**Visit note: arm for demonstration and light handling work**

The customer builds specialist automation and sells it through dealers. They want a six-axis collaborative robot arm that works beside people without a fence. It handles parts up to 10 kg, and at shows it writes on an upright board with a whiteboard marker, 19 mm thick and 140 mm long. We supply the marker tool with it. Volume: 500 arms a year.

**What it must do**
- 10 kg at 1,300 mm from the shoulder axis to the tool face, held level
- At least 100°/s at every joint, 200°/s at the last three
- At least 300° each way at every joint; 140° is enough at the elbow
- Return to a point within 0.1 mm
- Notice a push on the arm or tool, even while standing still
- Show its state to people around it, and be taught by hand at the wrist
- Nothing outside the arm that can snag

**What it meets**
- Stand: top plate 320 mm square, four M8 threads on a 232 mm square, two 5 mm pins at (116, 96) and (-116, -96) from its centre
- Tool face ISO 9409-1-50-4-M6; two eight-pole M12 tool sockets, 24 V, 2.5 A together
- Their cabinet: 48 V, 20 A for motion (40 A for two seconds), a separate 48 V logic supply, EtherCAT, two torque-off lines, a brake-release line, and a 13 mm screened cable

**Conditions**
- Indoors, floor mounted, IP54
- ISO 10218-1: one person can move the axes without drive power
- 45 kg at most, for a two-person lift
- Dealers must reach any joint's electronics with hand tools, and change the cabinet cable with the arm standing

**Maker:** lathes, machining centres, sheet-metal work, assembly and test in house. Regular suppliers for castings of all kinds, forgings, extrusions, plastic and rubber mouldings, printed parts, stampings, grinding, gears, heat treatment, coating and circuit boards.

The designer's answer:

## What 10 kg at 1,300 mm asks of each joint

The payload alone puts 98.1 N × 1.3 m = 128 Nm on the shoulder (J2). The arm's own weight adds about 152 Nm, so J2 must hold 280 Nm. If the marker tool stays on as well, it is 287 Nm. The elbow (J3) sees about 113 Nm. In the wrist the tool face lies 121 mm from the bend axis, so the payload gives 12 Nm there.

Every gram far out is paid for at J2. That decides most of what follows.

## Link lengths and the bowed forearm

The reach is split 620 + 559 + 121 = 1,300 mm. J2 lies 146 + 102 = 248 mm above the stand. Each joint is a barrel with a branch at right angles, and links sit side by side, so the forearm can fold past the upper arm.

| Choice | Taken | Passed over | Why it loses |
|---|---|---|---|
| Forearm | bowed out 177 mm, so J4, J5 and J6 meet in one point | straight | tool hangs √(177² + 121²) = 214 mm off J4: 21 Nm from the payload against 12 |
| Drive sizes | three: J1–J2, J3, J4–J6 | one for all | gear, bearing and motor grow by 2.1 kg a joint; at J5 and J6 that is about 49 Nm more on J2 |
| Reducer | strain wave, 100:1 | planetary with 3′ of backlash | 0.00087 rad × 1,300 = 1.1 mm at the tool |
| Feeling a push | torque sensor behind each gear | motor current | at 80% efficiency, 280 Nm costs 70 Nm of loss; standing still, friction could hide up to 54 N at the tool |
| Cabling | loose wires twisting in hollow axes | hoses outside | they snag |
| Link joints | spigot in socket, radial screws | outside bolt flange | screws and their lands stand proud of the arm |

## Six drives in three sizes

Motor torque at the joint is motor torque × 100 × 0.8.

| Axis | Gravity load | Gear, average / start-stop | Motor, continuous | Controller peak |
|---|---|---|---|---|
| J1 | none about its axis | 281 / 433 Nm | 344 Nm | 346 Nm |
| J2 | 280–287 Nm | 281 / 433 | 344 | 346 |
| J3 | 113 Nm | 140 / 204 | 192 | 163 |
| J4 | under 20 Nm, with the bowed neck | 64 / 107 | 40 | 50 |
| J5 | about 14 Nm | 64 / 107 | 40 | 50 |
| J6 | none with a centred load | 64 / 107 | 40 | 50 |

One crossed roller bearing carries each output. J1's carries most: about 290 Nm of tilt on a 100 mm mean diameter is 2 × 290 / 0.1 = 5.8 kN, against a 42.1 kN rating. J4's takes about 100 Nm on 65 mm, which is 3.1 kN against 20.9 kN. The brakes sit on the motor shafts: 5, 2 and 0.6 Nm hold 500, 200 and 60 Nm through the gear, before friction helps.

From the output inward come flange, bearing, torque sensor, gear, motor, brake, two encoders and drive board. The sensor is a disc with four spokes. The output flange clamps the bearing's inner ring against the sensor's rim, so the tilt goes into the bearing and the spokes carry the torque. Two separate gauge bridges let one reading check the other. The joint encoder has 19 bits: 2π / 524,288 × 1,300 = 0.016 mm at full reach.

## Wires that turn with the joint

A tube of 25, 17 or 15 mm runs through each drive and turns with the output. It keeps the wires off the rotor. Between tie and tube mouth lie 187 mm in the large drive and 161 mm in the small one. A full turn is then 1,925 and 2,236° per metre. The thickest wire, AWG20, is good for 2,550.

The bus goes from board to board in stretches with small plugs that pass the hollow axes. Cast eyes in base, upper arm and forearm hold it.

## Closing the links

At each of nine seams a spigot enters a socket, a pin clocks it and an O-ring seals it. Countersunk screws draw the socket onto the spigot, under a two-piece band. At J2's output, 346 Nm / 0.082 m / 12 screws / 0.15 friction asks 2.3 kN per M5. J1's seam also takes the 290 Nm of tilt, which can ask up to 2 × 290 / 0.082 / 12 / 0.15 = 3.9 kN, so the tightening torque has to be worked out from the joint's torque and tilt together. Each 0.03 mm of radial play uses up roughly 1 kN first, an estimate still to be tested, so the lands have only 0.025 mm nominal play on the radius.

## Pieces, materials and what 500 a year allows

| Pieces | Material | Process | What it asks of the shape |
|---|---|---|---|
| Six joint housings, upper arm, forearm, base | A356 | sand cast round a core, machined, painted | walls of 3.5–4.5 mm, stock on seats; the core forms hollows that no steel core could leave |
| Caps, keypad bezel, light cover | PC-ABS | injection moulded in colour | 2 mm walls, draft; J4 and J5 share a cap |
| Light ring | opal PC | injection moulded | plain ring |
| Key mat | silicone | pressed | keys and seal in one |
| Cap and base gaskets | EPDM foam | die cut | flat rings |
| Flanges, clamp rings, gear cases, plates, carriers, brake seats, rotor hubs | 6061-T6 | turned, drilled, some milled | round sections, holes mostly along the axis |
| Encoder bridges | 6061-T6 | milled | flat bar profile |
| Torque sensors | stainless 420 | turned, slotted | bar bought hardened |
| Motor shafts | 42CrMo4 | turned, milled, ground | hardened seal track |
| Cable tubes; bearing shims | stainless 304 | turned and ground; laser cut | hard chrome under the tube's seal |
| Seam bands, base plate, cable brackets | 5052-H32 | laser cut; rolled or bent | 1–2 mm sheet |
| Boards | FR4 | reflow soldered | |
| Tool flange, tool adapter | 6061-T6 | turned, milled, anodised | pockets take out weight |
| Marker holder; marker sleeve | resin; acetal | printed; turned | drain hole in the holder |

Gears, motors, bearings, brakes, encoders, gauges, seals, gland, sockets and screws are bought. The output seals run on bought hard sleeves, because a lip would wear the aluminium flange.

## Building it and opening it again

1. Build each drive as a unit: sensor, cup, bearing, gear case, motor, brake, encoders, board.
2. Slide it into its housing from the cap's side, screw it down from the front and add the output flange.
3. Build upward from the base, threading each harness as its links join.
4. Close the caps, fit cable and tool, calibrate.

Four screws free a cap and expose the drive board. The cabinet cable ends in four plugs just inside the base. With the gland unscrewed, they come out through its hole and part there.

For moving the arm without drive power, a cabinet line lifts the brakes. With no power at all, a hand lever on each brake does so, once its cap is off. J2 and J3 must be propped first. A forgotten prop would drop the arm on whoever is freeing it, so before release the drive boards of J2 and J3 need a relay that shorts the motor windings once drive power is off and the joint stands still, and the arm then sinks slowly. The boards in the model don't have this relay yet. How fast it sinks, how warm the windings get and how much harder one person must push have to be worked out.

## The brief, line by line

| Target | Verdict |
|---|---|
| 10 kg at 1,300 mm | Open: J2 needs about 280 Nm against 281 average, with the load's centre at the tool face. A centre 50 mm further out adds 5 Nm, and the marker tool left on adds 7 Nm; either takes J2 1–2% over, though under its peak. Its average over the buyer's work cycle has to be worked out; above 281 Nm, the links must get lighter or the gear larger |
| 100 and 200°/s | Met by the drive ratings: 120 (J1, J2), 180 (J3), 225°/s (J4–J6) |
| 300° each way, elbow 140° | Missed at J2: its drive and wires turn 360°, but the arm can't swing through straight down, where the elbow strikes the stand or the floor. No cheap change gets it past, so the question for the buyer is whether less than 180° each way from upright will do at J2. The other joints turn 360°, the elbow 160°; a long tool can stop J5 at the forearm |
| 0.1 mm return | To be tested; the encoder resolves 0.016 mm |
| Notices a push at rest | To be tested after calibration |
| Beside people without a fence | Not shown: at 120°/s and full reach the tool moves at 2.7 m/s. The speed that keeps contact within ISO/TS 15066 has to be worked out, then measured |
| Shows state, taught at wrist | Light ring on the shoulder cap and five keys on the wrist cap are there; guiding the arm by hand is to be tested |
| Nothing to snag | Met along the links. The cabinet cable leaves the base. Missed at the tool flange: the capped tool sockets stand 21 mm out from their flat, 3 mm past the seam band, and need a guard |
| Stand | Met: 285 mm foot on the 320 mm plate, bolts and pins as given |
| Tool face and sockets | Met: four M6 and a 6 mm pin on a 50 mm circle; 24 V at 3 A for the 2.5 A asked, each socket fused at 2 A |
| Cabinet supply | J2 and J3 lifting together take an estimated 28 A for under a second, against 40 A for two; to be tested. Logic supply, EtherCAT, torque-off and brake-release lines have their wires, and the gland takes 11–16 mm for the 13 mm cable |
| IP54 | To be tested |
| Moved without drive power | Missed at J2 and J3 until their shorting relay is worked out: a forgotten prop would drop the arm. The brakes can be lifted two ways; to be tested with one person |
| 45 kg | Design mass 34.5 kg with the marker tool; adding up the links gives nearer 39. Both pass, but the first arm must be weighed |
| Dealer service | Met with hand tools: the drive boards lie under the caps, and the cable parts at the gland. To reach a torque amplifier, the link must be propped and its seam parted |
| Marker | Met: length fits, with 118 mm in the sleeve and 22 mm out, and the sleeve is bored to 19 + 0.5 = 19.5 mm, because a 19 mm bore would leave a full 19 mm marker no play. The sleeve's two clamp screws take up the slack. Writing on the board is to be tested |
| 500 a year | Machining and assembly hours have yet to be added up against the shop's |

Weak spots still open:
- J2 has only 346 − 287 = 59 Nm left for speeding up a lift at full stretch with everything on. The acceleration this allows must be worked out and set in the controller.
- The base casting may hold small voids at the root of its neck. The first ones should be cut open there, and the mould given a chill or feeder if they do.
- The upper head cap is thicker at one spot and may show a slight sink; it should be cored out there before the mould is cut.
- Pin settings of the EtherCAT chip and of the tool-output switches must be checked against their data sheets before boards are ordered.

design.py (build123d, millimetres) builds the pieces and their assembly, and ends with product, the parts list, where each made piece names the folder of its shop programs. Its other words: bodies: what moves as one, the first standing still; joins: how the copies of a body hold; joints: a tree, each at 0 in the pose drawn; couples: gears, screws, belts and cables; order: each copy with the way it comes from, and how far; show: about six seconds of the product at work; stands: false if it is held, hung or bolted down; mounted: what a wall, door or bench holds; yearly: how many are made in a year; spec: the ratings, loads, sizes and flows of such a product; drives: what moves each axis; tools: tool points with their payload; harnesses: wires and cables with their ends, holds and runs, cut to length; tolerances: datums, sizes and fits that matter, by piece. Part 1 of 4:

FILE: design.py
"""Six-axis collaborative arm, 10 kg at 1,300 mm, with a torque sensor in every joint and a marker as its tool."""

import math
from collections import defaultdict

from build123d import *


class Sizes:
    """A named list of sizes; like= takes over those of another list."""

    def __init__(self, like=None, **sizes):
        vars(self).update(vars(like) if like else {}, **sizes)


def polar(radius, angle):
    return radius * math.cos(math.radians(angle)), radius * math.sin(math.radians(angle))


def circle_of(radius, count, start=0):
    return [polar(radius, start + k * 360 / count) for k in range(count)]


# ---------------------------------------------------------------- skeleton
UPPER_ARM, FOREARM, TOOL_FACE = 620, 559, 121
POSE = {1: -4, 2: 43, 3: 110.5, 4: 43, 5: -108, 6: -22}  # degrees from the upright arm
TRAVEL = {1: 360, 2: 360, 3: 160, 4: 360, 5: 360, 6: 360}
RATIO, EFFICIENCY = 100, 0.8

# ---------------------------------------------------------------- general
FOREARM_WALL, ARM_WALL = 3.5, 4.5
CAP_WALL = 2
PLAY, MILLED_PLAY = 0.02, 0.06  # off the radius of a spigot in a turned bore, and in a milled one
CLOSE_PLAY = 0.004  # the same, in the H6 pilots and seats that centre the strain wave gear
LAND_PLAY = 0.025  # the same, on the js7 land of a link's spigot, onto which the radial screws draw its JS7 socket
JOURNAL_OVER, HUB_OVER = 0.005, 0.04  # on the radius of a k5 journal, and of the seat that a rotor hub is shrunk on
HUB_SWELL = 0.03  # by which that seat widens the hub's radius under the rotor
CAM_OVER = 0.014  # on the radius of the p5 seat that holds the wave generator's H6 bore against its thrust
# Each main bearing ring is measured and gets its own shim, 0.14 to 0.36 thick in steps of 0.02, so that it is clamped by NIP when the faces beside it have closed.
SHIM, NIP = 0.2, 0.03
LEAD_IN = 0.4
EDGE_BREAK = 0.35  # on the cut edges that a hand meets; the programs cut it, and it is not drawn
CLEARANCE = {2.5: 2.9, 3: 3.4, 4: 4.5, 5: 5.5, 6: 6.6, 8: 9}
PITCH = {2.5: 0.45, 3: 0.5, 4: 0.7, 5: 0.8, 6: 1, 8: 1.25}
COUNTERBORE = {3: 6, 4: 8, 5: 9.5, 6: 11, 8: 15}
SUNK_HEAD = 2.24  # ISO 10642: head across, in diameters
DOWEL_UNDER = 0.02  # off the reamer for a dowel that is pressed in
RIBS = 32  # points round a sculpted section

# ---------------------------------------------------------------- sockets between the links, under the seam bands
BAND, BAND_GAP, SOCKET_WALL, SOCKET_STOP, SOCKET_ROOT = 1.5, 0.25, 5.5, 3, 4
# The O-ring lies stretched in a groove on each spigot's nose. It passes the screw holes untouched, and a 30 degree ramp leads it into a narrower bore behind them.
O_RING = Sizes(cord=1.5, deep=1.15, room=2, lip=1.3, stretch=1.02, step=0.7, land=3.2, ramp=4.4)  # squeezed 23%, its groove 77% full
KEY = Sizes(d=4, length=10, proud=4.5, z=-7, slot=4.05, depth=9.5)  # a pin in each spigot runs into a slot in its socket, and clocks the link


def groove(floor, mouth, low, width):
    return Sizes(floor=floor, mouth=mouth, low=low, high=low + width, width=width)


def socket_sizes(radius, width, screw, length, count, rim):
    bore = radius - BAND - SOCKET_WALL
    seal = bore - O_RING.step
    return Sizes(radius=radius, seat=radius - BAND, bore=bore, seal=seal, width=width, screw=screw, length=length, inner=bore - rim,
                 groove=groove(seal - O_RING.deep, seal, O_RING.lip - width, O_RING.room), sunk=SOCKET_WALL + rim - length, screw_z=-width / 2 - 0.5,
                 angles=[(k + 0.5) * 360 / count for k in range(count)], key_angle=360 / count)


SHOULDER_SOCKET = socket_sizes(89, 22, 5, 12, 12, 7.5)
TUBE_SOCKET = socket_sizes(81, 18, 5, 12, 12, 7.5)
ELBOW_SOCKET = socket_sizes(74, 18, 5, 12, 8, 7.5)
WRIST_SOCKET = socket_sizes(65, 16, 4, 10, 12, 6)
BAND_ANGLES = (90, 270)

# ---------------------------------------------------------------- drives: z runs from the moving seam toward the cap
NOSE_Z, BULKHEAD_Z, PAD_Z = 1, 6, 7  # the housing's front wall, and the face that the drive bears on
CASE_Z, CASE_FLANGE, BEARING_Z = 11, 7, 12.5
SHIM_Z = BEARING_Z + NIP - SHIM
FLANGE_BACK, FLANGE_FILLET, HUB_SCREW_Z = -4, 3, 6
CLAMP_NOSE, OUTPUT_SEAL_Z, SEAL_WIDTH = 3, 4.5, 4
# The output seal runs on a hard sleeve, pressed on the flange against a step; a ramp on the flange's end leads sleeve and lip on.
WEAR_SLEEVE = Sizes(wall=0.3, wide=9, z=1, grip=0.04, step=0.7, rise=1, ramp=2.3)
PILOT, SPLINE_PILOT, SENSOR_PILOT, CUP_PILOT = 1.5, 3, 3.5, 2.5
SPLINE_SCREWS, CUP_SCREWS = 16, 8
ROTOR_HUB = Sizes(web=12, rim=3)
SLOT, GAUGE_RECESS, FOIL = 3, 2.5, 0.2
BALL_WIDTH, WASHER_HEIGHT, WASHER_WIDTH, SEAT_PLATE, SPLINE_GRIP, CARRIER_FLANGE = 7, 2, 3, 6.5, 3.5, 2.5
FLAT, HUB_WALL, CAM_HUB, DOWEL, KEEPER_SINK, SET_SCREW = 0.7, 4.5, 4, 4, 7, 4
SNAP_RING = Sizes(thick=1, wall=2, deep=0.5, gap=2)
TUBE = Sizes(wall=1, step=0.3, stop=1, ball=4, rise=0.55, ramp=1.5, liner=0.3, grip=0.05, flare=1.5, proud=0.5)  # rise over ramp: the seal's lead-in
LINER_OVER = 0.4  # of the sleeving as bought, across, which is more than it and the tube's bore scatter; it is drawn as fitted
COLLAR = Sizes(wall=6, slit=1, root=2, cross_slit=0.6, screw_z=6, head=3.5)  # the joint encoder ring's clamping hub
BRAKE_COIL, BRAKE_DISC, BRAKE_COVER, BRAKE_HEIGHT, BRAKE_HUB = 11, 14, 16.7, 19.5, 26
# The brake's hand release: with the cap off, a finger pushes the lever toward the axis, and its nose draws the armature off the disc.
RELEASE = Sizes(x=47, y=-8, z=12.5, long=56, wide=6, thick=2, nose=2, pin=2, hub=5, cheek=2, play=0.05, swing=6)
MOTOR_RING_Z, JOINT_RING_Z, RING_HEIGHT, RING_DISC = 26.5, 44.5, 8.5, 3.5  # above the brake seat
READER = Sizes(deep=9.5, wide=16, high=7, gap=0.5, pitch=10, angle=90)
BRIDGE = Sizes(under=47, high=52, leg=4, foot=9, off_leg=5.6, sole=4, screw=7.5, dowel=3, dowel_length=8)
POWER_STAGE = Sizes(y=-30, pitch=13.4, deep=14)  # the row of transistors on a drive board
CABLE_BRACKET = Sizes(sheet=1, wide=8, high=26, short=4)
STANDOFF, BOARD, BOARD_BORE, BOARD_FLAT, SPACER = 55, 1.6, 11, 36, 3
AMPLIFIER = Sizes(long=34, wide=18, holes=[(3, 13.5), (3, -13.5)], output=(-5, 6.5), input=(-5.5, -6.5))
TIE_MOUNT = Sizes(side=12.5, foot=1, high=3.2, angle=-55, bus_angle=55)
# Sockets on a drive board. The bus has three beside the axis and three at the side: for motor power, control and data.
LARGE_PLUGS = {"axis": [(-32, 0), (-46, -9), (-45, 9)], "side": [(26, -7), (21.5, 9.5), (31, 10)], "motor": (0, -49), "winding": (-20, -56), "brake": (-58, 0),
               "motor encoder": (13, 56), "joint encoder": (-13, 56), "torque": (-17, 0), "cap": (31, 21)}
SMALL_PLUGS = {"axis": [(-29, 0), (-31, -13), (-33, 12)], "side": [(29, -3), (18, -3), (30, 9)], "motor": (0, -43), "winding": (-14, -44), "brake": (-46, 0),
               "motor encoder": (9, 45), "joint encoder": (-9, 45), "torque": (-17, 0), "cap": (28, 20)}
HEADER_PEG = Sizes(d=3, x=10.9, y=-2.3)
# The bus from joint to joint, net and colour pin by pin. Each of its plugs passes the hollow axes.
POLE_WIRES = {True: 5, False: 2}  # of the motor rail, each way: as far as J3, and beyond
POWER_PINS = {heavy: [("+48V", "red")] * count + [("GND", "black")] * count for heavy, count in POLE_WIRES.items()}
CONTROL_PINS = [("+48V_LOGIC", "brown"), ("RELEASE", "pink"), ("STO_A", "violet"), ("STO_B", "grey")]
DATA_PINS = [("AP", "yellow"), ("AN", "orange"), ("BP", "white"), ("BN", "blue")]
BUS_SOCKETS = {"IN": ("J1", "J9", "J11"), "OUT": ("J2", "J10", "J12")}
TORQUE_PINS, GAUGE_PINS = ["+3V3", "GND", "TORQUE_A", "TORQUE_B"], ["+3V3", "A_P", "A_N", "GND", "GND", "B_N", "B_P", "+3V3"]  # four wires for each bridge
LAMP_PINS, KEYPAD_PINS = ["+5V", "GND", "AUX"], ["+3V3", "GND", "AUX"]
BRAKE_ANGLE, MOTOR_LEAD_ANGLE = 60, 260


def drive_sizes(**given):
    """Adds the radii and the stations along the axis that follow from the catalogue parts."""
    s = Sizes(**given)
    s.bolt_r = s.bearing_od / 2 + s.mount_screw + 3
    s.case_r = s.bolt_r + 4.5
    s.bulkhead_r = s.seal_r + 9.5
    s.body_r = s.spline_od / 2 + 3.5
    s.hub_r, s.tube_r = s.boss_d / 2, s.tube / 2
    s.tie_r = s.stator_od / 2 + s.tie_screw / 2 + 3.8
    s.motor_r = s.tie_r + 3.5
    s.seat_r = max(s.plate_r, s.motor_r)
    s.ledge_r = s.stator_od / 2 - s.stator_rim + 1
    s.drum_r = s.journal / 2 + 2 + HUB_OVER if s.hubbed else s.rotor_bore / 2 - 0.015
    s.sensor_z = BEARING_Z + s.bearing_width
    s.cup_z = s.sensor_z + s.sensor
    s.spline_z = s.cup_z + s.cup_depth
    s.plate_z = s.spline_z + s.spline_width
    s.tube_seal_z, s.shaft_seal_z = s.spline_z - CAM_HUB, s.plate_z + 1.5 + SEAL_WIDTH  # their backs; the lips face the gear
    s.carrier_z = s.plate_z + SPLINE_GRIP + s.gear_screw + 0.2
    s.front_ball_z, s.stack_z = s.plate_z + 7, s.plate_z + s.stack_gap
    s.tie_z = s.plate_z - (1 if s.stator_od > s.spline_od else SPLINE_PILOT)
    s.collar_z = s.stack_z + s.stack + 2
    s.rear_ball_z = s.collar_z + 3.5
    s.brake_z = s.rear_ball_z + BALL_WIDTH + WASHER_HEIGHT + 2
    s.board_z = s.brake_z + STANDOFF
    s.ring_r, s.bracket_r = s.brake_r - 8, s.brake_r + 2
    s.posts = [(x, side * y) for x, y in s.posts for side in (1, -1)]
    s.lug_angles = [45 + 90 * k + a for k in range(4) for a in s.lugs]
    s.cup_spots, s.spline_spots = circle_of(s.cup_pcd / 2, CUP_SCREWS, 180 / CUP_SCREWS), circle_of(s.spline_pcd / 2, SPLINE_SCREWS, 180 / SPLINE_SCREWS)
    s.tie_spots = circle_of(s.tie_r, 4, s.tie_angle)
    s.seat_flat = max(s.stator_od / 2, round(s.tie_spots[0][0]) + 0.5) + 3.5
    s.shaft_groove = groove(s.journal / 2 - SNAP_RING.deep, s.journal / 2 + 0.2, s.front_ball_z - SNAP_RING.thick, SNAP_RING.thick)
    s.plate_groove = groove(s.ball_od / 2 + SNAP_RING.deep, s.ball_od / 2, s.front_ball_z + BALL_WIDTH, SNAP_RING.thick)
    s.amps, s.peak_amps = (round(torque / (RATIO * EFFICIENCY) * s.motor_amps / s.motor_torque, 1) for torque in (s.rated, s.peak))
    return s


# rated: what the gear bears on average (sizes 32 and 25) or the motor gives all day (size 20); peak and speed: the controller's limits.
LARGE = drive_sizes(
    size=32, socket=SHOULDER_SOCKET, rated=280, peak=346, speed=120, motor_torque=4.3, motor_amps=23.4, phase_leads=2, lead_notch=16, plugs=LARGE_PLUGS,
    bearing_bore=80, bearing_od=120, bearing_width=16, seal_r=47.5, mount_screw=4, mount_count=20,
    web=9, sensor=10, spoke=8, lug_r=34.5, lugs=(-24, -8, 8, 24), lug_screw=5, lug_length=30, amplifier_r=52,
    spline_od=110, spline_width=14, spline_pcd=100, pitch_d=81.28, cup_depth=23.8, boss_d=52, boss=6.8, cup_bore=26, cup_pcd=40,
    cup_screw=8, cup_length=16, gear_screw=5, spline_length=25,
    stator_od=115, stator_id=87, stator_rim=2.8, slots=24, poles=28, stack=25, stack_gap=18, winding=6.5, rotor_bore=72, hubbed=True,
    journal=35, ball_od=47, washer_strip=0.65, tail=32, shaft_bore=28, tube=25, tube_ball_od=32, bridge=38, tie_screw=4, tie_length=60, tie_angle=22.5,
    brake_r=42, plate_r=65, posts=[(29, 37.5), (-30, 52)])
MEDIUM = drive_sizes(
    size=25, socket=ELBOW_SOCKET, rated=140, peak=163, speed=180, motor_torque=2.4, motor_amps=19.7, phase_leads=2, lead_notch=16, plugs=LARGE_PLUGS,
    bearing_bore=70, bearing_od=100, bearing_width=13, seal_r=40, mount_screw=4, mount_count=12,
    web=6, sensor=8, spoke=7, lug_r=29, lugs=(-14, 14), lug_screw=5, lug_length=25, amplifier_r=45,
    spline_od=85, spline_width=10, spline_pcd=75, pitch_d=63.5, cup_depth=21.8, boss_d=40, boss=5.3, cup_bore=20, cup_pcd=30,
    cup_screw=6, cup_length=14, gear_screw=4, spline_length=20,
    stator_od=85, stator_id=63, stator_rim=2.2, slots=18, poles=20, stack=23, stack_gap=18, winding=5.5, rotor_bore=51, hubbed=True,
    journal=30, ball_od=42, washer_strip=0.55, tail=27, shaft_bore=23, tube=17, tube_ball_od=23, bridge=28, tie_screw=4, tie_length=60, tie_angle=22.5,
    brake_r=36, plate_r=65, posts=[(29, 37.5), (-30, 52)])
SMALL = drive_sizes(
    size=20, socket=WRIST_SOCKET, rated=35, peak=50, speed=225, motor_torque=0.5, motor_amps=5.5, phase_leads=1, lead_notch=10, plugs=SMALL_PLUGS,
    bearing_bore=50, bearing_od=80, bearing_width=13, seal_r=30, mount_screw=3, mount_count=8,
    web=6, sensor=7, spoke=4, lug_r=22, lugs=(-15, 15), lug_screw=3, lug_length=25, amplifier_r=36,
    spline_od=70, spline_width=7.5, spline_pcd=62, pitch_d=50.8, cup_depth=21.3, boss_d=32, boss=4.3, cup_bore=16, cup_pcd=24,
    cup_screw=5, cup_length=12, gear_screw=3, spline_length=16,
    stator_od=60, stator_id=43, stator_rim=1.8, slots=18, poles=20, stack=10, stack_gap=19, winding=4.5, rotor_bore=33, hubbed=False,
    journal=25, ball_od=37, washer_strip=0.5, tail=22, shaft_bore=18, tube=15, tube_ball_od=21, bridge=26, tie_screw=3, tie_length=45, tie_angle=45,
    brake_r=30, plate_r=52, posts=[(23, 35), (-24, 41)])

# ---------------------------------------------------------------- joint housings and caps: the branch points along +x
SEAM_SLANT, TOP_SLANT, BLEND, SCOOP = 21, 17, 7, 4
CAP_GAP, CAP_FOAM = 2, 3  # the gasket's room and its free thickness: squeezed by a third
CAP_RIB = Sizes(count=12, thick=1.2, deep=4.5, play=0.6, reach=4, lead=1.5, high=100, draft=0.55)
REGISTER = Sizes(proud=1, deep=6)  # a land inside the barrel's mouth for the cap's ribs, cut true to the drive's pilot
GATE_PAD = Sizes(wide=12, high=0.75 * CAP_WALL, proud=0.1)  # a flat at the rim's lowest point, on which the fan gate is trimmed
WELL_R, WELL_FLOOR, DRAFT = 3.2, 2.4, 0.7
SHUT_OFF = 5  # lean of a window's edge, where the mould's halves shut on each other
CAP_ROUND = 1.2  # how far the rounds inside a cap reach along each wall
SHOULDER = Sizes(drive=LARGE, radius=90, wall=4, branch_z=102, branch_x=115, socket=SHOULDER_SOCKET,
                 seam_z=177, top_z=240, top_r=68, top_x=-5, post=25, window=4)
LOWER_HEAD = Sizes(SHOULDER, branch_x=122, socket=TUBE_SOCKET, top_z=246, top_r=59, window=0)
UPPER_HEAD = Sizes(drive=MEDIUM, radius=87, wall=3.6, branch_z=91, branch_x=109, socket=TUBE_SOCKET,
                   seam_z=166, top_z=246, top_r=64, top_x=0, post=45, window=0)
ELBOW = Sizes(drive=SMALL, radius=71, wall=3.5, branch_z=85, branch_x=92, socket=ELBOW_SOCKET,
              seam_z=150, top_z=224, top_r=44, top_x=-16, post=25, window=0)
FOREARM_HEAD = Sizes(ELBOW, branch_z=75, branch_x=90, socket=WRIST_SOCKET, seam_z=140, top_z=214, post=15)
WRIST = Sizes(FOREARM_HEAD, branch_x=102, top_z=209, top_r=42, top_x=-12, window=9)
HOUSINGS = {1: SHOULDER, 2: LOWER_HEAD, 3: UPPER_HEAD, 4: ELBOW, 5: FOREARM_HEAD, 6: WRIST}
LIGHT = Sizes(outer=68, inner=63.5, high=7, cover=2, cover_r=64.6, hole=8.2, collar=11.2, lamp=(34, 44, 3))
GATE_FLAT = 0.5  # off the light cover's rim, so that the gate's vestige stays clear of the light ring
KEYPAD = Sizes(radius=36, wall=2, corner=1, high=6.9, board=1, mat_z=3.9, mat=1, squeeze=0.5, proud=1.2, key_r=6, keys=[(0, 0), (20, 0), (0, 20), (-20, 0), (0, -20)])

# ---------------------------------------------------------------- links
WAIST = [(150, 71), (190, 63), (250, 58), (320, 57), (390, 59), (450, 67), (485, 75)]  # distance from J2, radius
BOW = WRIST.branch_x + FOREARM_HEAD.branch_z
# height above the wrist centre, distance from J4, radius, lean
SWAN_NECK = [(425, 4, 62, 10), (385, 19, 56, 23), (340, 45, 51, 32), (290, 80, 47, 36), (240, 117, 45, 35), (195, 148, 46, 30), (155, 170, 51, 20), (120, 178, 59, 9)]
SPIGOT_ROOT = 4.5
TIE_EYE = Sizes(outer=10, inner=6, thick=4.6, upper_arm=WAIST[1:6:4], forearm=SWAN_NECK[0:7:6], base_z=70)  # cast inside a link within a hand's reach of its mouths, for the harness

# ---------------------------------------------------------------- base
BASE = Sizes(high=146, foot=285, corner=28, edge=23, crown=37, neck=90.5, wall=4.2, rib=5, floor=4,
             bolt=116, bolt_seat=14, boss=12, pins=[(116, 96), (-116, -96)], plate=2, plate_r=98, plate_screw_r=93, rebate=1, rebate_r=90.5, foam=1.5,
             gland_z=70, gland_x=92, gland_pad=36, earth=(0, 80), earth_z=22, lug=0.8)
GLAND = Sizes(thread=25, pitch=1.5, length=8, flats=29, high=36, hexagon=9, cable=13)

# ---------------------------------------------------------------- tool flange, ISO 9409-1-50-4-M6, and the marker
FLANGE = Sizes(face=WRIST.branch_z - TOOL_FACE, pilot_r=31.5, pilot=6.5, recess_r=15.75, recess=6.5, bolt_r=25, pin=6, floor=12.5, drilled=10.2,
               radius=56, tip=53, room=41, flat=47, socket_y=11, socket_z=-30, spanner=10.5,
               pocket=10, pocket_floor=10.5, pockets=[(10, -135, 135), (36, 110, 250), (36, -70, 70), (45.5, -145, 145)],  # radius, from and to in degrees
               board_r=39.5, board_flat=24, board_holes=[(0, 35), (0, -35)], board_drilled=4.8, board_plugs=[(-8, 22), (-8, -22)], bus_plugs=[(-4, 0), (6, 0)])
ADAPTER = Sizes(radius=52, spigot=6, bore=14, wall=1.6, floor=5, boss=32, channel=16, web=2, length=48, screw_z=41, angles=(30, 150, 270))
HOLDER = Sizes(spigot=13, foot=4, rim=3, insert=6, boss=11, wall=2, stem_r=15, head_r=18, flare=12, reach=96, wrap=6, back=84, front=30, radius=27, screws=(10, 22))
SLEEVE = Sizes(radius=15.5, bore=9.75, back=64, front=146, depth=118, hollow=64, hollow_r=11, clamps=((90, 108), (270, 54)), chamfer=4, thread=11)
MARKER_R, MARKER_TIP = 9.5, 22


# ================================================================ modelling helpers
BELOW, ABOVE = (Align.CENTER, Align.CENTER, Align.MAX), (Align.CENTER, Align.CENTER, Align.MIN)


def radial(angle, radius, z):
    """A place on a cylinder, its z pointing outward."""
    return Rot(0, 0, angle) * Pos(radius, 0, z) * Rot(0, 90, 0)


def branch(x, z):
    """A place on a housing's branch, its z pointing out of it."""
    return Location(Plane((x, 0, z), x_dir=(0, 0, 1), z_dir=(1, 0, 0)))


def slanted(z, angle, x=0):
    return Plane(Pos(x, 0, z) * Rot(0, -angle, 0))


def chamfered(section):
    """A half section (r, z), anticlockwise, with a lead-in on each square outside corner."""
    points = [Vector(*p) for p in section]
    out = []
    for a, b, c in zip(points[-1:] + points, points, points[1:] + points[:1]):
        u, v = (b - a).normalized(), (c - b).normalized()
        square = u.cross(v).Z > 0.99 and b.X > 0 and min((b - a).length, (c - b).length) > 2 * LEAD_IN + 0.15
        out += [b - u * LEAD_IN, b + v * LEAD_IN] if square else [b]
    return [(round(p.X, 3), round(p.Y, 3)) for p in out]


def turned(section):
    """The solid that a half section (r, z) sweeps round z."""
    return Solid.revolve(Face(Wire.make_polygon([(-r, 0, z) for r, z in section])), 360, Axis.Z)


def ring(inner, outer, low, high):
    return [(inner, low), (outer, low), (outer, high), (inner, high)]


def grooved(g):
    return turned(ring(*sorted((g.floor, g.mouth)), g.low, g.high))


def holes(kind, d, spots, start, end, blind=False):
    """A pattern of holes along z. kind: drill, tap, ream, or flat for a counterbore."""
    return Sizes(kind=kind, d=d, spots=spots, start=start, end=end, blind=blind)


def bores(patterns):
    return [Solid.make_cylinder(p.d / 2, abs(p.end - p.start), Plane((x, y, min(p.start, p.end)))) for p in patterns for x, y in p.spots]


def radial_bores(d, angles, radius, z, depth, at=Location()):
    return [at * radial(a, radius - depth, z) * Solid.make_cylinder(d / 2, depth + 0.5) for a in angles]


def socket_bores(k, at):
    """Countersunk holes round a socket, the slot for the key pin, and the threads for its seam band."""
    head, shank = SUNK_HEAD * k.screw / 2 + k.sunk, CLEARANCE[k.screw] / 2
    sunk = turned([(0, -SOCKET_WALL - 1), (shank, -SOCKET_WALL - 1), (shank, shank - head), (head + 0.1, 0.1), (0, 0.1)])
    slot = at * Rot(0, 0, k.key_angle) * Pos(k.bore - 1, -KEY.slot / 2, -KEY.depth) * Solid.make_box(SOCKET_WALL + 2, KEY.slot, KEY.depth + 1)
    return [at * radial(a, k.seat, k.screw_z) * sunk for a in k.angles] + [slot] + radial_bores(3, BAND_ANGLES, k.seat, -k.width / 2, SOCKET_WALL + 1, at)


def spigot_bores(k, at=Location()):
    """Tapped through the spigot's rim, with the run-out of tap and drill behind it, and the reamed hole of the key pin."""
    r, core, out = k.screw / 2, (k.screw - PITCH[k.screw]) / 2, k.bore - k.inner + 0.5
    tapped = turned([(0, -3.5 - 0.6 * core), (core, -3.5), (core, -2), (r, -2), (r, out), (0, out)])
    return [at * radial(a, k.inner, k.screw_z) * tapped for a in k.angles] + radial_bores(KEY.d - DOWEL_UNDER, [k.key_angle], k.bore, KEY.z, out, at)


def socket_outside(k, stock=0):
    root = -k.width - SOCKET_ROOT
    return turned([(0, root), (k.seat + stock / 2, root), (k.seat + stock / 2, stock), (0, stock)])


def socket_bore(k):
    """From the floor: the bore that the O-ring seals in, and its ramp."""
    return [(k.seal, -k.width), (k.seal, O_RING.land - k.width), (k.bore, O_RING.ramp - k.width)]


def socket_room(k, stock=0):
    root, stop = -k.width - SOCKET_ROOT - 1, k.bore - SOCKET_STOP
    seat = [(stop, 2 * stock)] if stock else [(stop, -k.width), *socket_bore(k), (k.bore, -LEAD_IN), (k.bore + LEAD_IN, 0), (k.bore + LEAD_IN, 1)]
    return turned([(0, root), (stop, root), *seat, (0, seat[-1][1])])


def spigot_step(k):
    """From the nose up to the land that centres the link."""
    z = O_RING.ramp - k.width
    return [(k.seal - MILLED_PLAY, z), (k.bore - LAND_PLAY, z + O_RING.step)]


def spigot_tip(k):
    """A link's spigot stops on its shoulder, 0.5 short of the socket's floor."""
    tip, nose = 0.5 - k.width, k.seal - MILLED_PLAY
    return [(nose - LEAD_IN, tip), (nose, tip + LEAD_IN), *spigot_step(k)]


def spigot_outside(k, stock=0):
    tip, r = 0.5 - k.width - stock, k.bore - LAND_PLAY + stock
    return turned([(0, tip), *([(r - LEAD_IN, tip), (r, tip + LEAD_IN)] if stock else spigot_tip(k)), (r, 1), (0, 1)])


def spigot_room(k):
    return turned(ring(0, k.inner, -k.width - 4, SPIGOT_ROOT + 2))


def loop(points):
    return Wire([Edge.make_spline(list(points), periodic=True, parameters=list(range(len(points) + 1)))])


def skin(*strips):
    """A solid from strips of closed sections: smooth within a strip, creased where two strips meet."""
    faces = [face for strip in strips for face in Shell.make_loft([loop(points) for points in strip]).faces()]
    return Solid(Shell([Face(loop(strips[0][0])), *faces, Face(loop(strips[-1][-1]))])).fix()


def bezier(points, t):
    while len(points) > 1:
        points = [a + (b - a) * t for a, b in zip(points, points[1:])]
    return points[0]


# ================================================================ joint housings
def girth(h, z):
    """The barrel swells from the seam band's radius to its own at the branch."""
    return h.radius - (h.radius - h.drive.socket.radius) * max(0, 1 - z / h.branch_z) ** 2


def barrel(h, start, wall=0):
    r0, r1, end = girth(h, start) - wall, h.radius - wall, h.seam_z + h.radius
    swell = Edge.make_bezier((-r0, 0, start), (-r1, 0, (start + h.branch_z) / 2), (-r1, 0, h.branch_z))
    rest = Wire.make_polygon([(-r1, 0, h.branch_z), (-r1, 0, end), (0, 0, end), (0, 0, start), (-r0, 0, start)], close=False)
    return Solid.revolve(Face(Wire([swell, *rest.edges()])), 360, Axis.Z)


def crotch(h, wall=0):
    """The blend that flows from the round branch into the barrel."""
    radius, mouth = h.socket.radius - wall, h.branch_x - h.socket.width - (SOCKET_ROOT if wall else 0)
    ribs, root = [], []
    for k in range(RIBS):
        c, s = polar(1, 6 + k * 360 / RIBS)
        full = (abs(c) ** 3 + abs(s) ** 3) ** (-1 / 3)
        z = h.branch_z + (radius + BLEND) * c * full
        out = Vector(*polar(1, 80 * s * full))
        start, end = Vector(mouth, radius * s, h.branch_z + radius * c), out * (girth(h, z) - wall - 0.8) + Vector(0, 0, z)
        along = Vector(0, 0, 1) + out * (girth(h, z + 0.5) - girth(h, z - 0.5))
        way, pull = (Vector(-out.Y, out.X) * s + along * c).normalized() - out * 0.14, (end - start).length / 3
        ribs.append([start, start - Vector(pull, 0, 0), end - way * pull, end])
        root.append(Vector(-5, 10 * s, h.branch_z + 10 * c))
    sections = [[bezier(rib, k / 6) for rib in ribs] for k in range(7)]
    return skin(sections, [sections[-1], root])


def housing_outside(h, stock=0):
    with BuildPart() as outside:
        add(barrel(h, NOSE_Z - stock))
        add(crotch(h))
        add(branch(h.branch_x, h.branch_z) * socket_outside(h.socket, stock))
        split(bisect_by=slanted(h.seam_z + stock, SEAM_SLANT), keep=Keep.BOTTOM)
    return outside.part


def register_radius(h):
    return h.radius - h.wall - REGISTER.proud


def register(h, stock=0):
    with BuildPart() as land:
        add(turned(ring(register_radius(h) - stock, h.radius, 0, h.seam_z + h.radius)))
        split(bisect_by=slanted(h.seam_z - REGISTER.deep, SEAM_SLANT))
        split(bisect_by=slanted(h.seam_z + (stock or 1), SEAM_SLANT), keep=Keep.BOTTOM)
    return land.part


def housing_room(h, stock=0):
    s = h.drive
    with BuildPart() as room:
        add(barrel(h, BULKHEAD_Z - 2, h.wall))
        add(crotch(h, h.wall))
        split(bisect_by=Plane.XY.offset(BULKHEAD_Z))
        add([turned(ring(0, s.case_r + 0.5, 0, PAD_Z + stock)), register(h, stock)], mode=Mode.SUBTRACT)
        add(turned(ring(0, s.bulkhead_r - stock, -6, CASE_Z + 2)))
        add(branch(h.branch_x, h.branch_z) * socket_room(h.socket, stock))
    return room.part


def mount_spots(s):
    """Mounting screws, clamp ring screws and the dowel share one circle."""
    step = 180 / s.mount_count
    return circle_of(s.bolt_r, s.mount_count), circle_of(s.bolt_r, 2, step), [polar(s.bolt_r, 90 + step)]


def housing_holes(s):
    screws, _, dowel = mount_spots(s)
    return [holes("drill", CLEARANCE[s.mount_screw], screws, NOSE_Z, PAD_Z), holes("ream", DOWEL + 0.1, dowel, NOSE_Z, PAD_Z)]


def make_housing(h):
    with BuildPart() as housing:
        add(housing_outside(h))
        add(housing_room(h), mode=Mode.SUBTRACT)
        add(bores(housing_holes(h.drive)) + socket_bores(h.socket, branch(h.branch_x, h.branch_z)), mode=Mode.SUBTRACT)
    return housing.part


def make_seam_band(k):
    """Half of the band that hides a socket's screws, about +x."""
    with BuildPart() as band:
        with BuildSketch(Plane.XZ.rotated((0, 0, BAND_GAP - 90))) as section:
            Polygon(*ring(k.seat, k.radius, BAND_GAP - k.width, -BAND_GAP), align=None)
        revolve(section.sketch, Axis.Z, 180 - 2 * BAND_GAP)
        add(radial_bores(CLEARANCE[3], [0], k.radius, -k.width / 2, 2 * BAND), mode=Mode.SUBTRACT)
    return band.part


# ================================================================ caps
def cap_seat(h):
    return slanted(h.seam_z, SEAM_SLANT).offset(CAP_GAP)


def cap_top(h):
    return slanted(h.top_z, TOP_SLANT, h.top_x)


def cap_body(h, wall=0):
    """A dome between two slanted planes, with a crescent scooped out under a ridge on the branch's side. With a wall: its hollow, rounded under the top face."""
    skirt, crown, corner = [], [], []
    seat_z = h.seam_z + CAP_GAP / math.cos(math.radians(SEAM_SLANT))
    for k in range(RIBS):
        out = Vector(*polar(1, 180 + k * 360 / RIBS))
        start = out * (h.radius - 1.05 * wall)
        start += Vector(0, 0, seat_z + start.X * math.tan(math.radians(SEAM_SLANT)))
        end = cap_top(h).from_local_coords(out * (h.top_r - 0.4 * wall) - Vector(0, 0, wall))
        rise, front = end.Z - start.Z, max(0, 0.25 + 0.75 * out.X)
        front *= front * (3 - 2 * front)
        dome = [start, start + Vector(0, 0, 0.74 * rise + 0.4 * wall) - out * ((0.09 + 0.1 * front) * rise + 0.1 * wall), end]
        ridge = 0.08 + 0.55 * front
        crest = bezier(dome, ridge)
        skirt.append([bezier([start, (start + crest) / 2 - out * SCOOP * front, crest], i / 3) for i in range(4)])
        last = 1 - CAP_ROUND / (2 * (end - dome[1]).length) if wall else 1
        crown.append([bezier(dome, ridge + (last - ridge) * i / 4) for i in range(5)])
        ceiling = cap_top(h).from_local_coords(out * (h.top_r - 0.4 * wall - CAP_ROUND) - Vector(0, 0, wall))
        corner.append([bezier([crown[-1][-1], end, ceiling], i / 2) for i in range(3)])
    return skin(*(list(zip(*strip)) for strip in ([skirt, crown, corner] if wall else [skirt, crown])))


def post_tops(h):
    """Where the cap bears on its four posts; the first one stands on the cable bracket."""
    return [(x, y, h.drive.board_z + BOARD + h.post + (CABLE_BRACKET.sheet if k == 0 else 0)) for k, (x, y) in enumerate(h.drive.posts)]


def tapered(radius, low, high, draft=DRAFT):
    return [(radius, low), (radius + (high - low) * math.tan(math.radians(draft)), high), (0, high)]


def cap_ribs(h):
    """Their bevelled tips enter the barrel's register, and take a knock on the cap off its posts."""
    c = CAP_RIB
    r = register_radius(h) - c.play
    with BuildPart() as rib:
        for z in (-c.reach, c.high):
            grown = (z + c.reach) * math.tan(math.radians(c.draft))
            with BuildSketch(Plane((z / 10, 0, z))):
                Rectangle(z / 10 + c.deep + grown, c.thick + 2 * grown, align=(Align.MAX, Align.CENTER))
        loft()
        split(bisect_by=slanted(-c.reach, 60, -c.lead))
    angles = [(k + 0.5) * 360 / c.count for k in range(c.count)]
    return [Rot(0, 0, a) * Pos(r, 0, h.seam_z + polar(r, a)[0] * math.tan(math.radians(SEAM_SLANT))) * rib.part for a in angles]


def rib_tips(h):
    return [rib.split(cap_seat(h), Keep.BOTTOM) for rib in cap_ribs(h)]


def cap_room(h):
    boss = turned([(0, 0), *tapered(WELL_R + CAP_RIB.thick, 0, 70)])
    return cap_body(h, CAP_WALL).cut(*[Pos(p) * boss for p in post_tops(h)], *cap_ribs(h))


def cap_openings(h):
    """Four screw wells, and the window for the lamp's or the keypad's leads."""
    well = turned([(0, -1), (1.65, -1), (1.75, WELL_FLOOR), *tapered(WELL_R, WELL_FLOOR, 70)])
    window = [Pos(h.top_x, 0, h.top_z) * turned([(0, -8), *tapered(h.window, -8, 8, SHUT_OFF)])] if h.window else []
    return [Pos(p) * well for p in post_tops(h)] + window


def gate_place(h):
    """The rim's lowest point, with x pointing outward along the seat."""
    slant = math.radians(SEAM_SLANT)
    return cap_seat(h).location * Rot(0, 0, 180) * Pos(h.radius / math.cos(slant) - CAP_GAP * math.tan(slant), 0, 0)


def gate_pad(h):
    with BuildPart() as pad:
        with Locations(gate_place(h)):
            Box(1.25 * CAP_WALL, GATE_PAD.wide, GATE_PAD.high, align=ABOVE)
        split(bisect_by=Plane.YZ.offset(-h.radius - GATE_PAD.proud))
    return pad.part


def make_cap(h):
    with BuildPart() as cap:
        add(cap_body(h))
        add(gate_pad(h))
        add(cap_room(h), mode=Mode.SUBTRACT)
        add(rib_tips(h))
        add(cap_openings(h), mode=Mode.SUBTRACT)
    return cap.part


def gasket_ellipses(h):
    return [(r / math.cos(math.radians(SEAM_SLANT)), r) for r in (h.radius - 0.2, h.radius - h.wall)]


def make_cap_gasket(h):
    outer, inner = gasket_ellipses(h)
    with BuildPart() as gasket:
        with BuildSketch():
            Ellipse(*outer)
            Ellipse(*inner, mode=Mode.SUBTRACT)
        extrude(amount=CAP_FOAM)
    return gasket.part


def light_ring_section():
    ledge = LIGHT.high - LIGHT.cover
    return [(LIGHT.inner, 0), (LIGHT.outer, 0), (LIGHT.outer, 2.6), (LIGHT.outer - 0.8, ledge), (LIGHT.outer - 1.8, LIGHT.high),
            (LIGHT.cover_r + 0.2, LIGHT.high), (LIGHT.cover_r + 0.15, ledge), (LIGHT.inner + 0.1, ledge)]


def make_light_ring():
    with BuildPart() as light:
        add(turned(light_ring_section()))
    return light.part


def light_cover_holes():
    """Over the shoulder cap's screw wells."""
    slant = math.radians(TOP_SLANT)
    return [((x - SHOULDER.top_x) / math.cos(slant) + LIGHT.high / 2 * math.tan(slant), y) for x, y in LARGE.posts]


def make_light_cover():
    """Four collars stand on the cap, and keep the ways to its screws apart from the lamp's room."""
    with BuildPart() as cover:
        Cylinder(LIGHT.cover_r, LIGHT.cover, align=ABOVE)
        split(bisect_by=Plane.YZ.offset(LIGHT.cover_r - GATE_FLAT), keep=Keep.BOTTOM)
        with Locations(*[(x, y, LIGHT.cover - LIGHT.high) for x, y in light_cover_holes()]):
            Cone(LIGHT.collar / 2 - 0.1, LIGHT.collar / 2, LIGHT.high - LIGHT.cover, align=ABOVE)
            Cone(LIGHT.hole / 2 + 0.1, LIGHT.hole / 2, LIGHT.high, align=ABOVE, mode=Mode.SUBTRACT)
    return cover.part


def make_keypad_bezel():
    k = KEYPAD
    inner, ceiling = k.radius - k.wall, k.high - k.wall
    with BuildPart() as bezel:
        add(turned([(inner, 0), (k.radius, 0), (k.radius, 1.4), (k.radius - 0.4, k.high - 1), (k.radius - 1.4, k.high), (0, k.high), (0, ceiling), (inner - 0.3, ceiling)]))
        fillet(bezel.edges().filter_by(GeomType.CIRCLE).sort_by(SortBy.RADIUS)[0], k.corner)
        with Locations(*[(x, y, ceiling) for x, y in k.keys]):
            Cone(k.key_r + 0.3, k.key_r + 0.25, k.wall, align=ABOVE, mode=Mode.SUBTRACT)
    return bezel.part


def make_key_mat():
    """Five keys on a web, 0.4 over their switches; the bezel squeezes its rim onto the keypad board."""
    k = KEYPAD
    r, top = k.radius - k.wall - 0.5, k.mat_z + k.mat
    with BuildPart() as mat:
        add(turned([(r - 2, k.board - k.squeeze), (r, k.board - k.squeeze), (r - 0.1, top), (0, top), (0, k.mat_z), (r - 2.1, k.mat_z)]))
        fillet(mat.edges().filter_by(GeomType.CIRCLE).sort_by(Axis.Z)[-1], k.corner - 0.3)  # clears the bezel's inside corner
        with Locations(*[(x, y, top) for x, y in k.keys]):
            Cone(k.key_r, k.key_r - 0.2, k.wall + k.proud, align=ABOVE)
    return mat.part


# ================================================================ upper arm, forearm and base
UPPER_ENDS = (Pos(0, 0, LOWER_HEAD.branch_x), Pos(0, 0, UPPER_ARM - UPPER_HEAD.branch_x) * Rot(180, 0, 0))
FOREARM_TOP, FOREARM_FOOT = Pos(0, 0, FOREARM - ELBOW.branch_z), Pos(BOW, 0, FOREARM_HEAD.branch_x)


def waisted(wall=0):
    low, high = (end.position.Z for end in UPPER_ENDS)
    rows = [(low, TUBE_SOCKET.radius), *WAIST, (high, TUBE_SOCKET.radius)]
    flank = Edge.make_spline([Vector(0, r - wall, z) for z, r in rows])
    ends = Wire.make_polygon([flank @ 1, (0, 0, high), (0, 0, low), flank @ 0], close=False)
    return Solid.revolve(Face(Wire([flank, *ends.edges()])), 360, Axis.Z)


def tie_eye(wall):
    """It lies on the parting of the core box; the place's x points into the link."""
    t = TIE_EYE
    return wall * Rot(90, 0, 0) * turned(ring(t.inner, t.outer, -t.thick / 2, t.thick / 2))


def upper_arm_eyes():
    return [Pos(r - ARM_WALL, 0, z) * Rot(0, 0, 180) for z, r in TIE_EYE.upper_arm]


def forearm_eyes():
    return [slanted(z, lean, x).location * Pos(FOREARM_WALL - r, 0, 0) for z, x, r, lean in TIE_EYE.forearm]


def base_eye():
    return Pos(0, BASE.wall + 1 - BASE.neck, TIE_EYE.base_z) * Rot(0, 0, 90)


def upper_arm_room():
    with BuildPart() as room:
        add(waisted(ARM_WALL))
        add([end * turned(ring(0, TUBE_SOCKET.radius, -1, SPIGOT_ROOT)) for end in UPPER_ENDS], mode=Mode.SUBTRACT)
        add([end * spigot_room(TUBE_SOCKET) for end in UPPER_ENDS])
        add([tie_eye(at) for at in upper_arm_eyes()], mode=Mode.SUBTRACT)
    return room.part


def make_upper_arm():
    with BuildPart() as arm:
        add(waisted())
        add([end * spigot_outside(TUBE_SOCKET) for end in UPPER_ENDS])
        add(upper_arm_room(), mode=Mode.SUBTRACT)
        add([end * grooved(TUBE_SOCKET.groove) for end in UPPER_ENDS], mode=Mode.SUBTRACT)
        add([bore for end in UPPER_ENDS for bore in spigot_bores(TUBE_SOCKET, end)], mode=Mode.SUBTRACT)
    return arm.part


def swan_neck(wall=0):
    k = WRIST_SOCKET
    rows = [(FOREARM_TOP.position.Z - k.width, 0, k.radius, 0), *SWAN_NECK, (FOREARM_HEAD.branch_x, BOW, k.radius, 0)]
    return Solid.make_loft([Wire.make_circle(r - wall, slanted(z, lean, x)) for z, x, r, lean in rows])


def forearm_room():
    k = WRIST_SOCKET
    with BuildPart() as room:
        add(swan_neck(FOREARM_WALL))
        split(bisect_by=Plane(FOREARM_TOP).offset(-k.width - SOCKET_ROOT), keep=Keep.BOTTOM)
        split(bisect_by=Plane(FOREARM_FOOT).offset(SPIGOT_ROOT))
        add([FOREARM_FOOT * spigot_room(k), FOREARM_TOP * socket_room(k, stock=1)])
        add([tie_eye(at) for at in forearm_eyes()], mode=Mode.SUBTRACT)
    return room.part


def make_forearm():
    k = WRIST_SOCKET
    with BuildPart() as arm:
        add(swan_neck())
        add([FOREARM_TOP * socket_outside(k), FOREARM_FOOT * spigot_outside(k)])
        add(forearm_room(), mode=Mode.SUBTRACT)
        add([FOREARM_TOP * socket_room(k), FOREARM_FOOT * grooved(k.groove)], mode=Mode.SUBTRACT)
        add(socket_bores(k, FOREARM_TOP) + spigot_bores(k, FOREARM_FOOT), mode=Mode.SUBTRACT)
    return arm.part


def foot_block(inset=0):
    """The foot's rounded square, with 2 degrees of draft."""
    with BuildPart() as block:
        for z in (-5, 55):
            less = inset + z * math.tan(math.radians(2))
            with BuildSketch(Plane.XY.offset(z)):
                RectangleRounded(BASE.foot - 2 * less, BASE.foot - 2 * less, BASE.corner - less)
        loft()
    return block.part


def base_pockets(stock=0):
    # under the foot, between its ribs and bosses
    b, far = BASE, BASE.foot * 0.7
    with BuildPart() as pockets:
        add(turned([(b.neck - 0.5, -4), (far, -4), (far, b.edge - b.wall), (b.neck + 0.5, b.crown + 1 - b.wall)]))
        add(foot_block(b.wall), mode=Mode.INTERSECT)
        rib = Face(Wire.make_polygon([(0, -b.rib / 2 + 0.5, -5), (0, b.rib / 2 - 0.5, -5), (0, b.rib / 2 + 0.7, 40), (0, -b.rib / 2 - 0.7, 40)]))
        add([Rot(0, 0, a) * Solid.extrude(rib, (far, 0, 0)) for a in (45, 135, 225, 315)], mode=Mode.SUBTRACT)
        for spots, r in ((base_bolts(), b.boss), (b.pins, b.boss + 1), (base_plate_screws(), 3.5)):
            with Locations(*[(x, y, -5) for x, y in spots]):
                Cone(r + stock, r + stock + 1.2, 45, align=ABOVE, mode=Mode.SUBTRACT)
    return pockets.part

def base_outside(stock=0):
    """Foot, neck and gland pad."""
    b, k = BASE, SHOULDER_SOCKET
    far, root, shoulder = b.foot * 0.7, b.neck + 12, b.high - k.width
    with BuildPart() as outside:
        add(turned([(0, -stock), (far, -stock), (far, b.edge), (root, b.crown), (0, b.crown)]))
        add(foot_block(), mode=Mode.INTERSECT)
        fillet([e for e in outside.edges() if 10 < e.bounding_box().min.Z < b.crown - 1 and e.geom_type != GeomType.LINE], 3)
        with BuildSketch(Plane.YZ):
            with BuildLine():
                Polyline((b.neck, b.crown + 12), (k.radius, shoulder), (0, shoulder), (0, b.crown), (root, b.crown))
                RadiusArc((root, b.crown), (b.neck, b.crown + 12), 14)
            make_face()
        revolve(axis=Axis.Z)
        for z, less in ((b.crown - 2, 0), (b.gland_z + b.gland_pad / 2, 1)):
            with BuildSketch(Plane.XY.offset(z)):
                with Locations((b.gland_x - 8.5, 0)):
                    RectangleRounded(20 - 2 * less, b.gland_pad + 6 - 2 * less, 4 - less)
        loft()
        add(Pos(0, 0, b.high) * socket_outside(k, stock))
    return outside.part


def base_room():
    b, k = BASE, SHOULDER_SOCKET
    top = b.high - k.width - SOCKET_ROOT
    with BuildPart() as room:
        add(turned([(0, -6), (b.neck - b.wall, -6), (k.radius - b.wall, top), (0, top)]))
        with Locations((b.gland_x, 0, b.gland_z)):
            Box(2 * GLAND.length + 4, b.gland_pad, b.gland_pad, mode=Mode.SUBTRACT)
        with Locations((*b.earth, b.earth_z - 1.5)):
            Cylinder(7, 9.5, align=ABOVE, mode=Mode.SUBTRACT)
        add(tie_eye(base_eye()), mode=Mode.SUBTRACT)
    return room.part


def base_bolts():
    return [(x * BASE.bolt, y * BASE.bolt) for x, y in ((1, 1), (-1, 1), (-1, -1), (1, -1))]


def base_plate_screws():
    return circle_of(BASE.plate_screw_r, 4, 22.5)


def base_holes():
    b = BASE
    return [holes("drill", CLEARANCE[8], base_bolts(), 0, b.bolt_seat), holes("ream", 5, b.pins, 0, 8, blind=True),
            holes("tap", 3, base_plate_screws(), b.floor, b.floor + 8, blind=True),
            holes("flat", 10, [b.earth], b.earth_z - 3, b.earth_z), holes("tap", 4, [b.earth], b.earth_z, b.earth_z + 8),
            holes("flat", COUNTERBORE[8], base_bolts(), b.edge + 8, b.bolt_seat)]


def make_base():
    b, top = BASE, Pos(0, 0, BASE.high)
    with BuildPart() as base:
        add(base_outside())
        add(base_pockets(), mode=Mode.SUBTRACT)
        add(base_room(), mode=Mode.SUBTRACT)
        add(top * socket_room(SHOULDER_SOCKET), mode=Mode.SUBTRACT)
        Cylinder(b.plate_r + 2, b.floor, align=ABOVE, mode=Mode.SUBTRACT)
        Cylinder(b.rebate_r, b.floor + b.rebate, align=ABOVE, mode=Mode.SUBTRACT)
        with Locations(radial(0, b.gland_x, b.gland_z)):
            Cylinder(b.gland_pad / 2 - 0.5, 3, align=ABOVE, mode=Mode.SUBTRACT)
            Cylinder(GLAND.thread / 2, 14, align=BELOW, mode=Mode.SUBTRACT)
        add(bores(base_holes()) + socket_bores(SHOULDER_SOCKET, top), mode=Mode.SUBTRACT)
    return base.part


def make_base_plate():
    with BuildPart() as plate:
        with BuildSketch():
            Circle(BASE.plate_r)
            with Locations(*base_plate_screws()):
                Circle(CLEARANCE[3] / 2, mode=Mode.SUBTRACT)
        extrude(amount=BASE.plate)
    return plate.part


def base_gasket_radii():
    return BASE.rebate_r - 0.5, BASE.neck - BASE.wall


def make_base_gasket():
    outer, inner = base_gasket_radii()
    with BuildPart() as gasket:
        add(turned(ring(inner, outer, 0, BASE.foam)))
    return gasket.part


# ================================================================ turned pieces of a drive
def output_flange_section(s):
    k, front, end = s.socket, FLANGE_BACK - s.web, s.sensor_z - SENSOR_PILOT
    recess, bore, journal, rim = s.lug_r + s.lug_screw + 0.5, s.hub_r + SLOT, s.bearing_bore / 2, k.bore - LAND_PLAY
    w, root = WEAR_SLEEVE, s.seal_r + WEAR_SLEEVE.step
    return chamfered([(bore, HUB_SCREW_Z), (recess, HUB_SCREW_Z), (recess, front), (k.inner, front), (k.inner, -k.width),
                      (k.seal - MILLED_PLAY, -k.width), *spigot_step(k), (rim, FLANGE_BACK),
                      (root, FLANGE_BACK), (root, w.z), (s.seal_r, w.z), (s.seal_r, SHIM_Z - w.ramp), (s.seal_r - w.rise, SHIM_Z),
                      (journal, SHIM_Z), (journal, end), (bore, end)])


def amplifier_spots(s):
    return [(s.amplifier_r + x, y) for x, y in AMPLIFIER.holes]


def output_flange_holes(s):
    return [holes("drill", CLEARANCE[s.lug_screw], [polar(s.lug_r, a) for a in s.lug_angles], HUB_SCREW_Z, s.sensor_z - SENSOR_PILOT),
            holes("tap", 2.5, amplifier_spots(s), FLANGE_BACK - s.web, FLANGE_BACK)]


def make_output_flange(s):
    with BuildPart() as flange:
        add(turned(output_flange_section(s)))
        fillet(flange.edges().filter_by(GeomType.CIRCLE).sort_by_distance((s.seal_r + WEAR_SLEEVE.step, 0, FLANGE_BACK))[0], FLANGE_FILLET)
        add(grooved(s.socket.groove), mode=Mode.SUBTRACT)
        add(bores(output_flange_holes(s)) + spigot_bores(s.socket), mode=Mode.SUBTRACT)
    return flange.part


def shim_radii(s, outer):
    return (s.seal_r + 5, s.bearing_od / 2 - 0.2) if outer else (s.bearing_bore / 2 + 0.2, s.seal_r - WEAR_SLEEVE.rise)


def make_shim(s, outer):
    with BuildPart() as shim:
        add(turned(ring(*shim_radii(s, outer), 0, SHIM)))
    return shim.part


def torque_sensor_section(s):
    mouth, stop = s.tube_r - TUBE.wall, cable_tube_ends(s)[0]
    front, bore, journal = s.sensor_z - SENSOR_PILOT, s.tube_r - TUBE.step + PLAY, s.bearing_bore / 2
    recess, pilot, end = s.hub_r + SLOT / 2, s.cup_bore / 2 - CLOSE_PLAY, s.cup_z + CUP_PILOT
    return [(bore, stop), (mouth, stop), (mouth, front + GAUGE_RECESS), (recess, front + GAUGE_RECESS), (recess, front),
            (journal - LEAD_IN, front), (journal, front + LEAD_IN), (journal, s.sensor_z),
            (s.seal_r, s.sensor_z), (s.seal_r, s.cup_z - 1), (s.hub_r - 0.5, s.cup_z - 1), (s.hub_r - 0.5, s.cup_z),
            (pilot, s.cup_z), (pilot, end - 0.3), (pilot - 0.3, end), (bore + 0.3, end), (bore, end - 0.3)]


def torque_sensor_holes(s):
    front = s.sensor_z - SENSOR_PILOT
    return [holes("tap", s.cup_screw, s.cup_spots, front + GAUGE_RECESS, s.cup_z),
            holes("tap", s.lug_screw, [polar(s.lug_r, a) for a in s.lug_angles], front, s.cup_z - 1)]


def sensor_slot(s):
    """The middle line of the slot that frees a quarter of the hub: its radius, its distance from a spoke's middle, where it turns and where it ends."""
    r, side = s.hub_r + SLOT / 2, (s.spoke + SLOT) / 2
    return r, side, math.sqrt(r * r - side * side), s.bearing_bore / 2 - 3.5


def spoke_relief(s):
    """From and to along a spoke, where it stands clear of the output flange."""
    r, _, _, end = sensor_slot(s)
    return r - 5, end + 1


def sensor_slots(s):
    r, side, turn, end = sensor_slot(s)
    with BuildSketch() as slot:
        SlotArc(Edge.make_three_point_arc((turn, side), polar(r, 45), (side, turn)), SLOT)
        SlotCenterPoint(((turn + end) / 2, side), (end, side), SLOT)
        SlotCenterPoint((side, (turn + end) / 2), (side, end), SLOT)
    with BuildSketch() as slots:
        with PolarLocations(0, 4):
            add(slot.sketch)
    return slots.sketch


def make_torque_sensor(s):
    """Four spokes carry the joint's torque from the hub to the rim."""
    side, (near, far) = sensor_slot(s)[1], spoke_relief(s)
    with BuildPart() as sensor:
        add(turned(torque_sensor_section(s)))
        extrude(sensor_slots(s), s.cup_z, (0, 0, 1), mode=Mode.SUBTRACT)
        with BuildSketch():
            with PolarLocations((near + far) / 2, 4):
                RectangleRounded(far - near, 2 * side, SLOT / 2)
        extrude(amount=s.sensor_z - SENSOR_PILOT + GAUGE_RECESS, mode=Mode.SUBTRACT)
        add(bores(torque_sensor_holes(s)), mode=Mode.SUBTRACT)
    return sensor.part


def make_sensor_potting(s):
    """Soft resin in the sensor's slots, which keeps the gear's grease in."""
    with BuildPart() as potting:
        extrude(sensor_slots(s), SENSOR_PILOT + s.sensor - 1, (0, 0, 1))
        add(turned(ring(s.hub_r + 0.5, s.hub_r + SLOT - 0.5, 0, GAUGE_RECESS - FOIL)))
    return potting.part


def clamp_ring_section(s):
    lip, seal, pilot = s.seal_r + 2, s.seal_r + 5, s.bearing_od / 2 - PLAY
    return chamfered([(lip, CLAMP_NOSE), (s.bulkhead_r - MILLED_PLAY, CLAMP_NOSE), (s.bulkhead_r - MILLED_PLAY, PAD_Z), (s.case_r, PAD_Z), (s.case_r, CASE_Z),
                      (pilot, CASE_Z), (pilot, SHIM_Z), (seal, SHIM_Z), (seal, OUTPUT_SEAL_Z), (lip, OUTPUT_SEAL_Z)])


def clamp_ring_holes(s):
    screws, keepers, dowel = mount_spots(s)
    return [holes("drill", CLEARANCE[s.mount_screw], screws, PAD_Z, CASE_Z), holes("drill", CLEARANCE[3], keepers, PAD_Z, CASE_Z),
            holes("drill", CLEARANCE[4], dowel, PAD_Z, CASE_Z)]


def make_clamp_ring(s):
    with BuildPart() as clamp:
        add(turned(clamp_ring_section(s)))
        add(bores(clamp_ring_holes(s)), mode=Mode.SUBTRACT)
        with Locations(*[(x, y, PAD_Z) for x, y in mount_spots(s)[1]]):
            Cone(KEEPER_SINK / 2, 0, KEEPER_SINK / 2, align=ABOVE, mode=Mode.SUBTRACT)
    return clamp.part


def gear_case_section(s):
    seat, room, cup, spline = s.bearing_od / 2, s.body_r - 3, s.pitch_d / 2 + 1.5, s.spline_od / 2 + CLOSE_PLAY
    deck, top = s.spline_z - 1.7 * s.gear_screw, s.spline_z + SPLINE_PILOT
    return chamfered([(cup, deck), (room, deck), (room, s.sensor_z + 2), (room + 1, s.sensor_z + 1), (room + 1, s.sensor_z), (seat, s.sensor_z), (seat, CASE_Z), (s.case_r, CASE_Z),
                      (s.case_r, CASE_Z + CASE_FLANGE), (seat + 3.5, CASE_Z + CASE_FLANGE), (seat + 3.5, s.sensor_z + 3.5), (s.body_r, s.sensor_z + 3.5),
                      (s.body_r, top), (spline, top), (spline, s.spline_z), (cup, s.spline_z)])
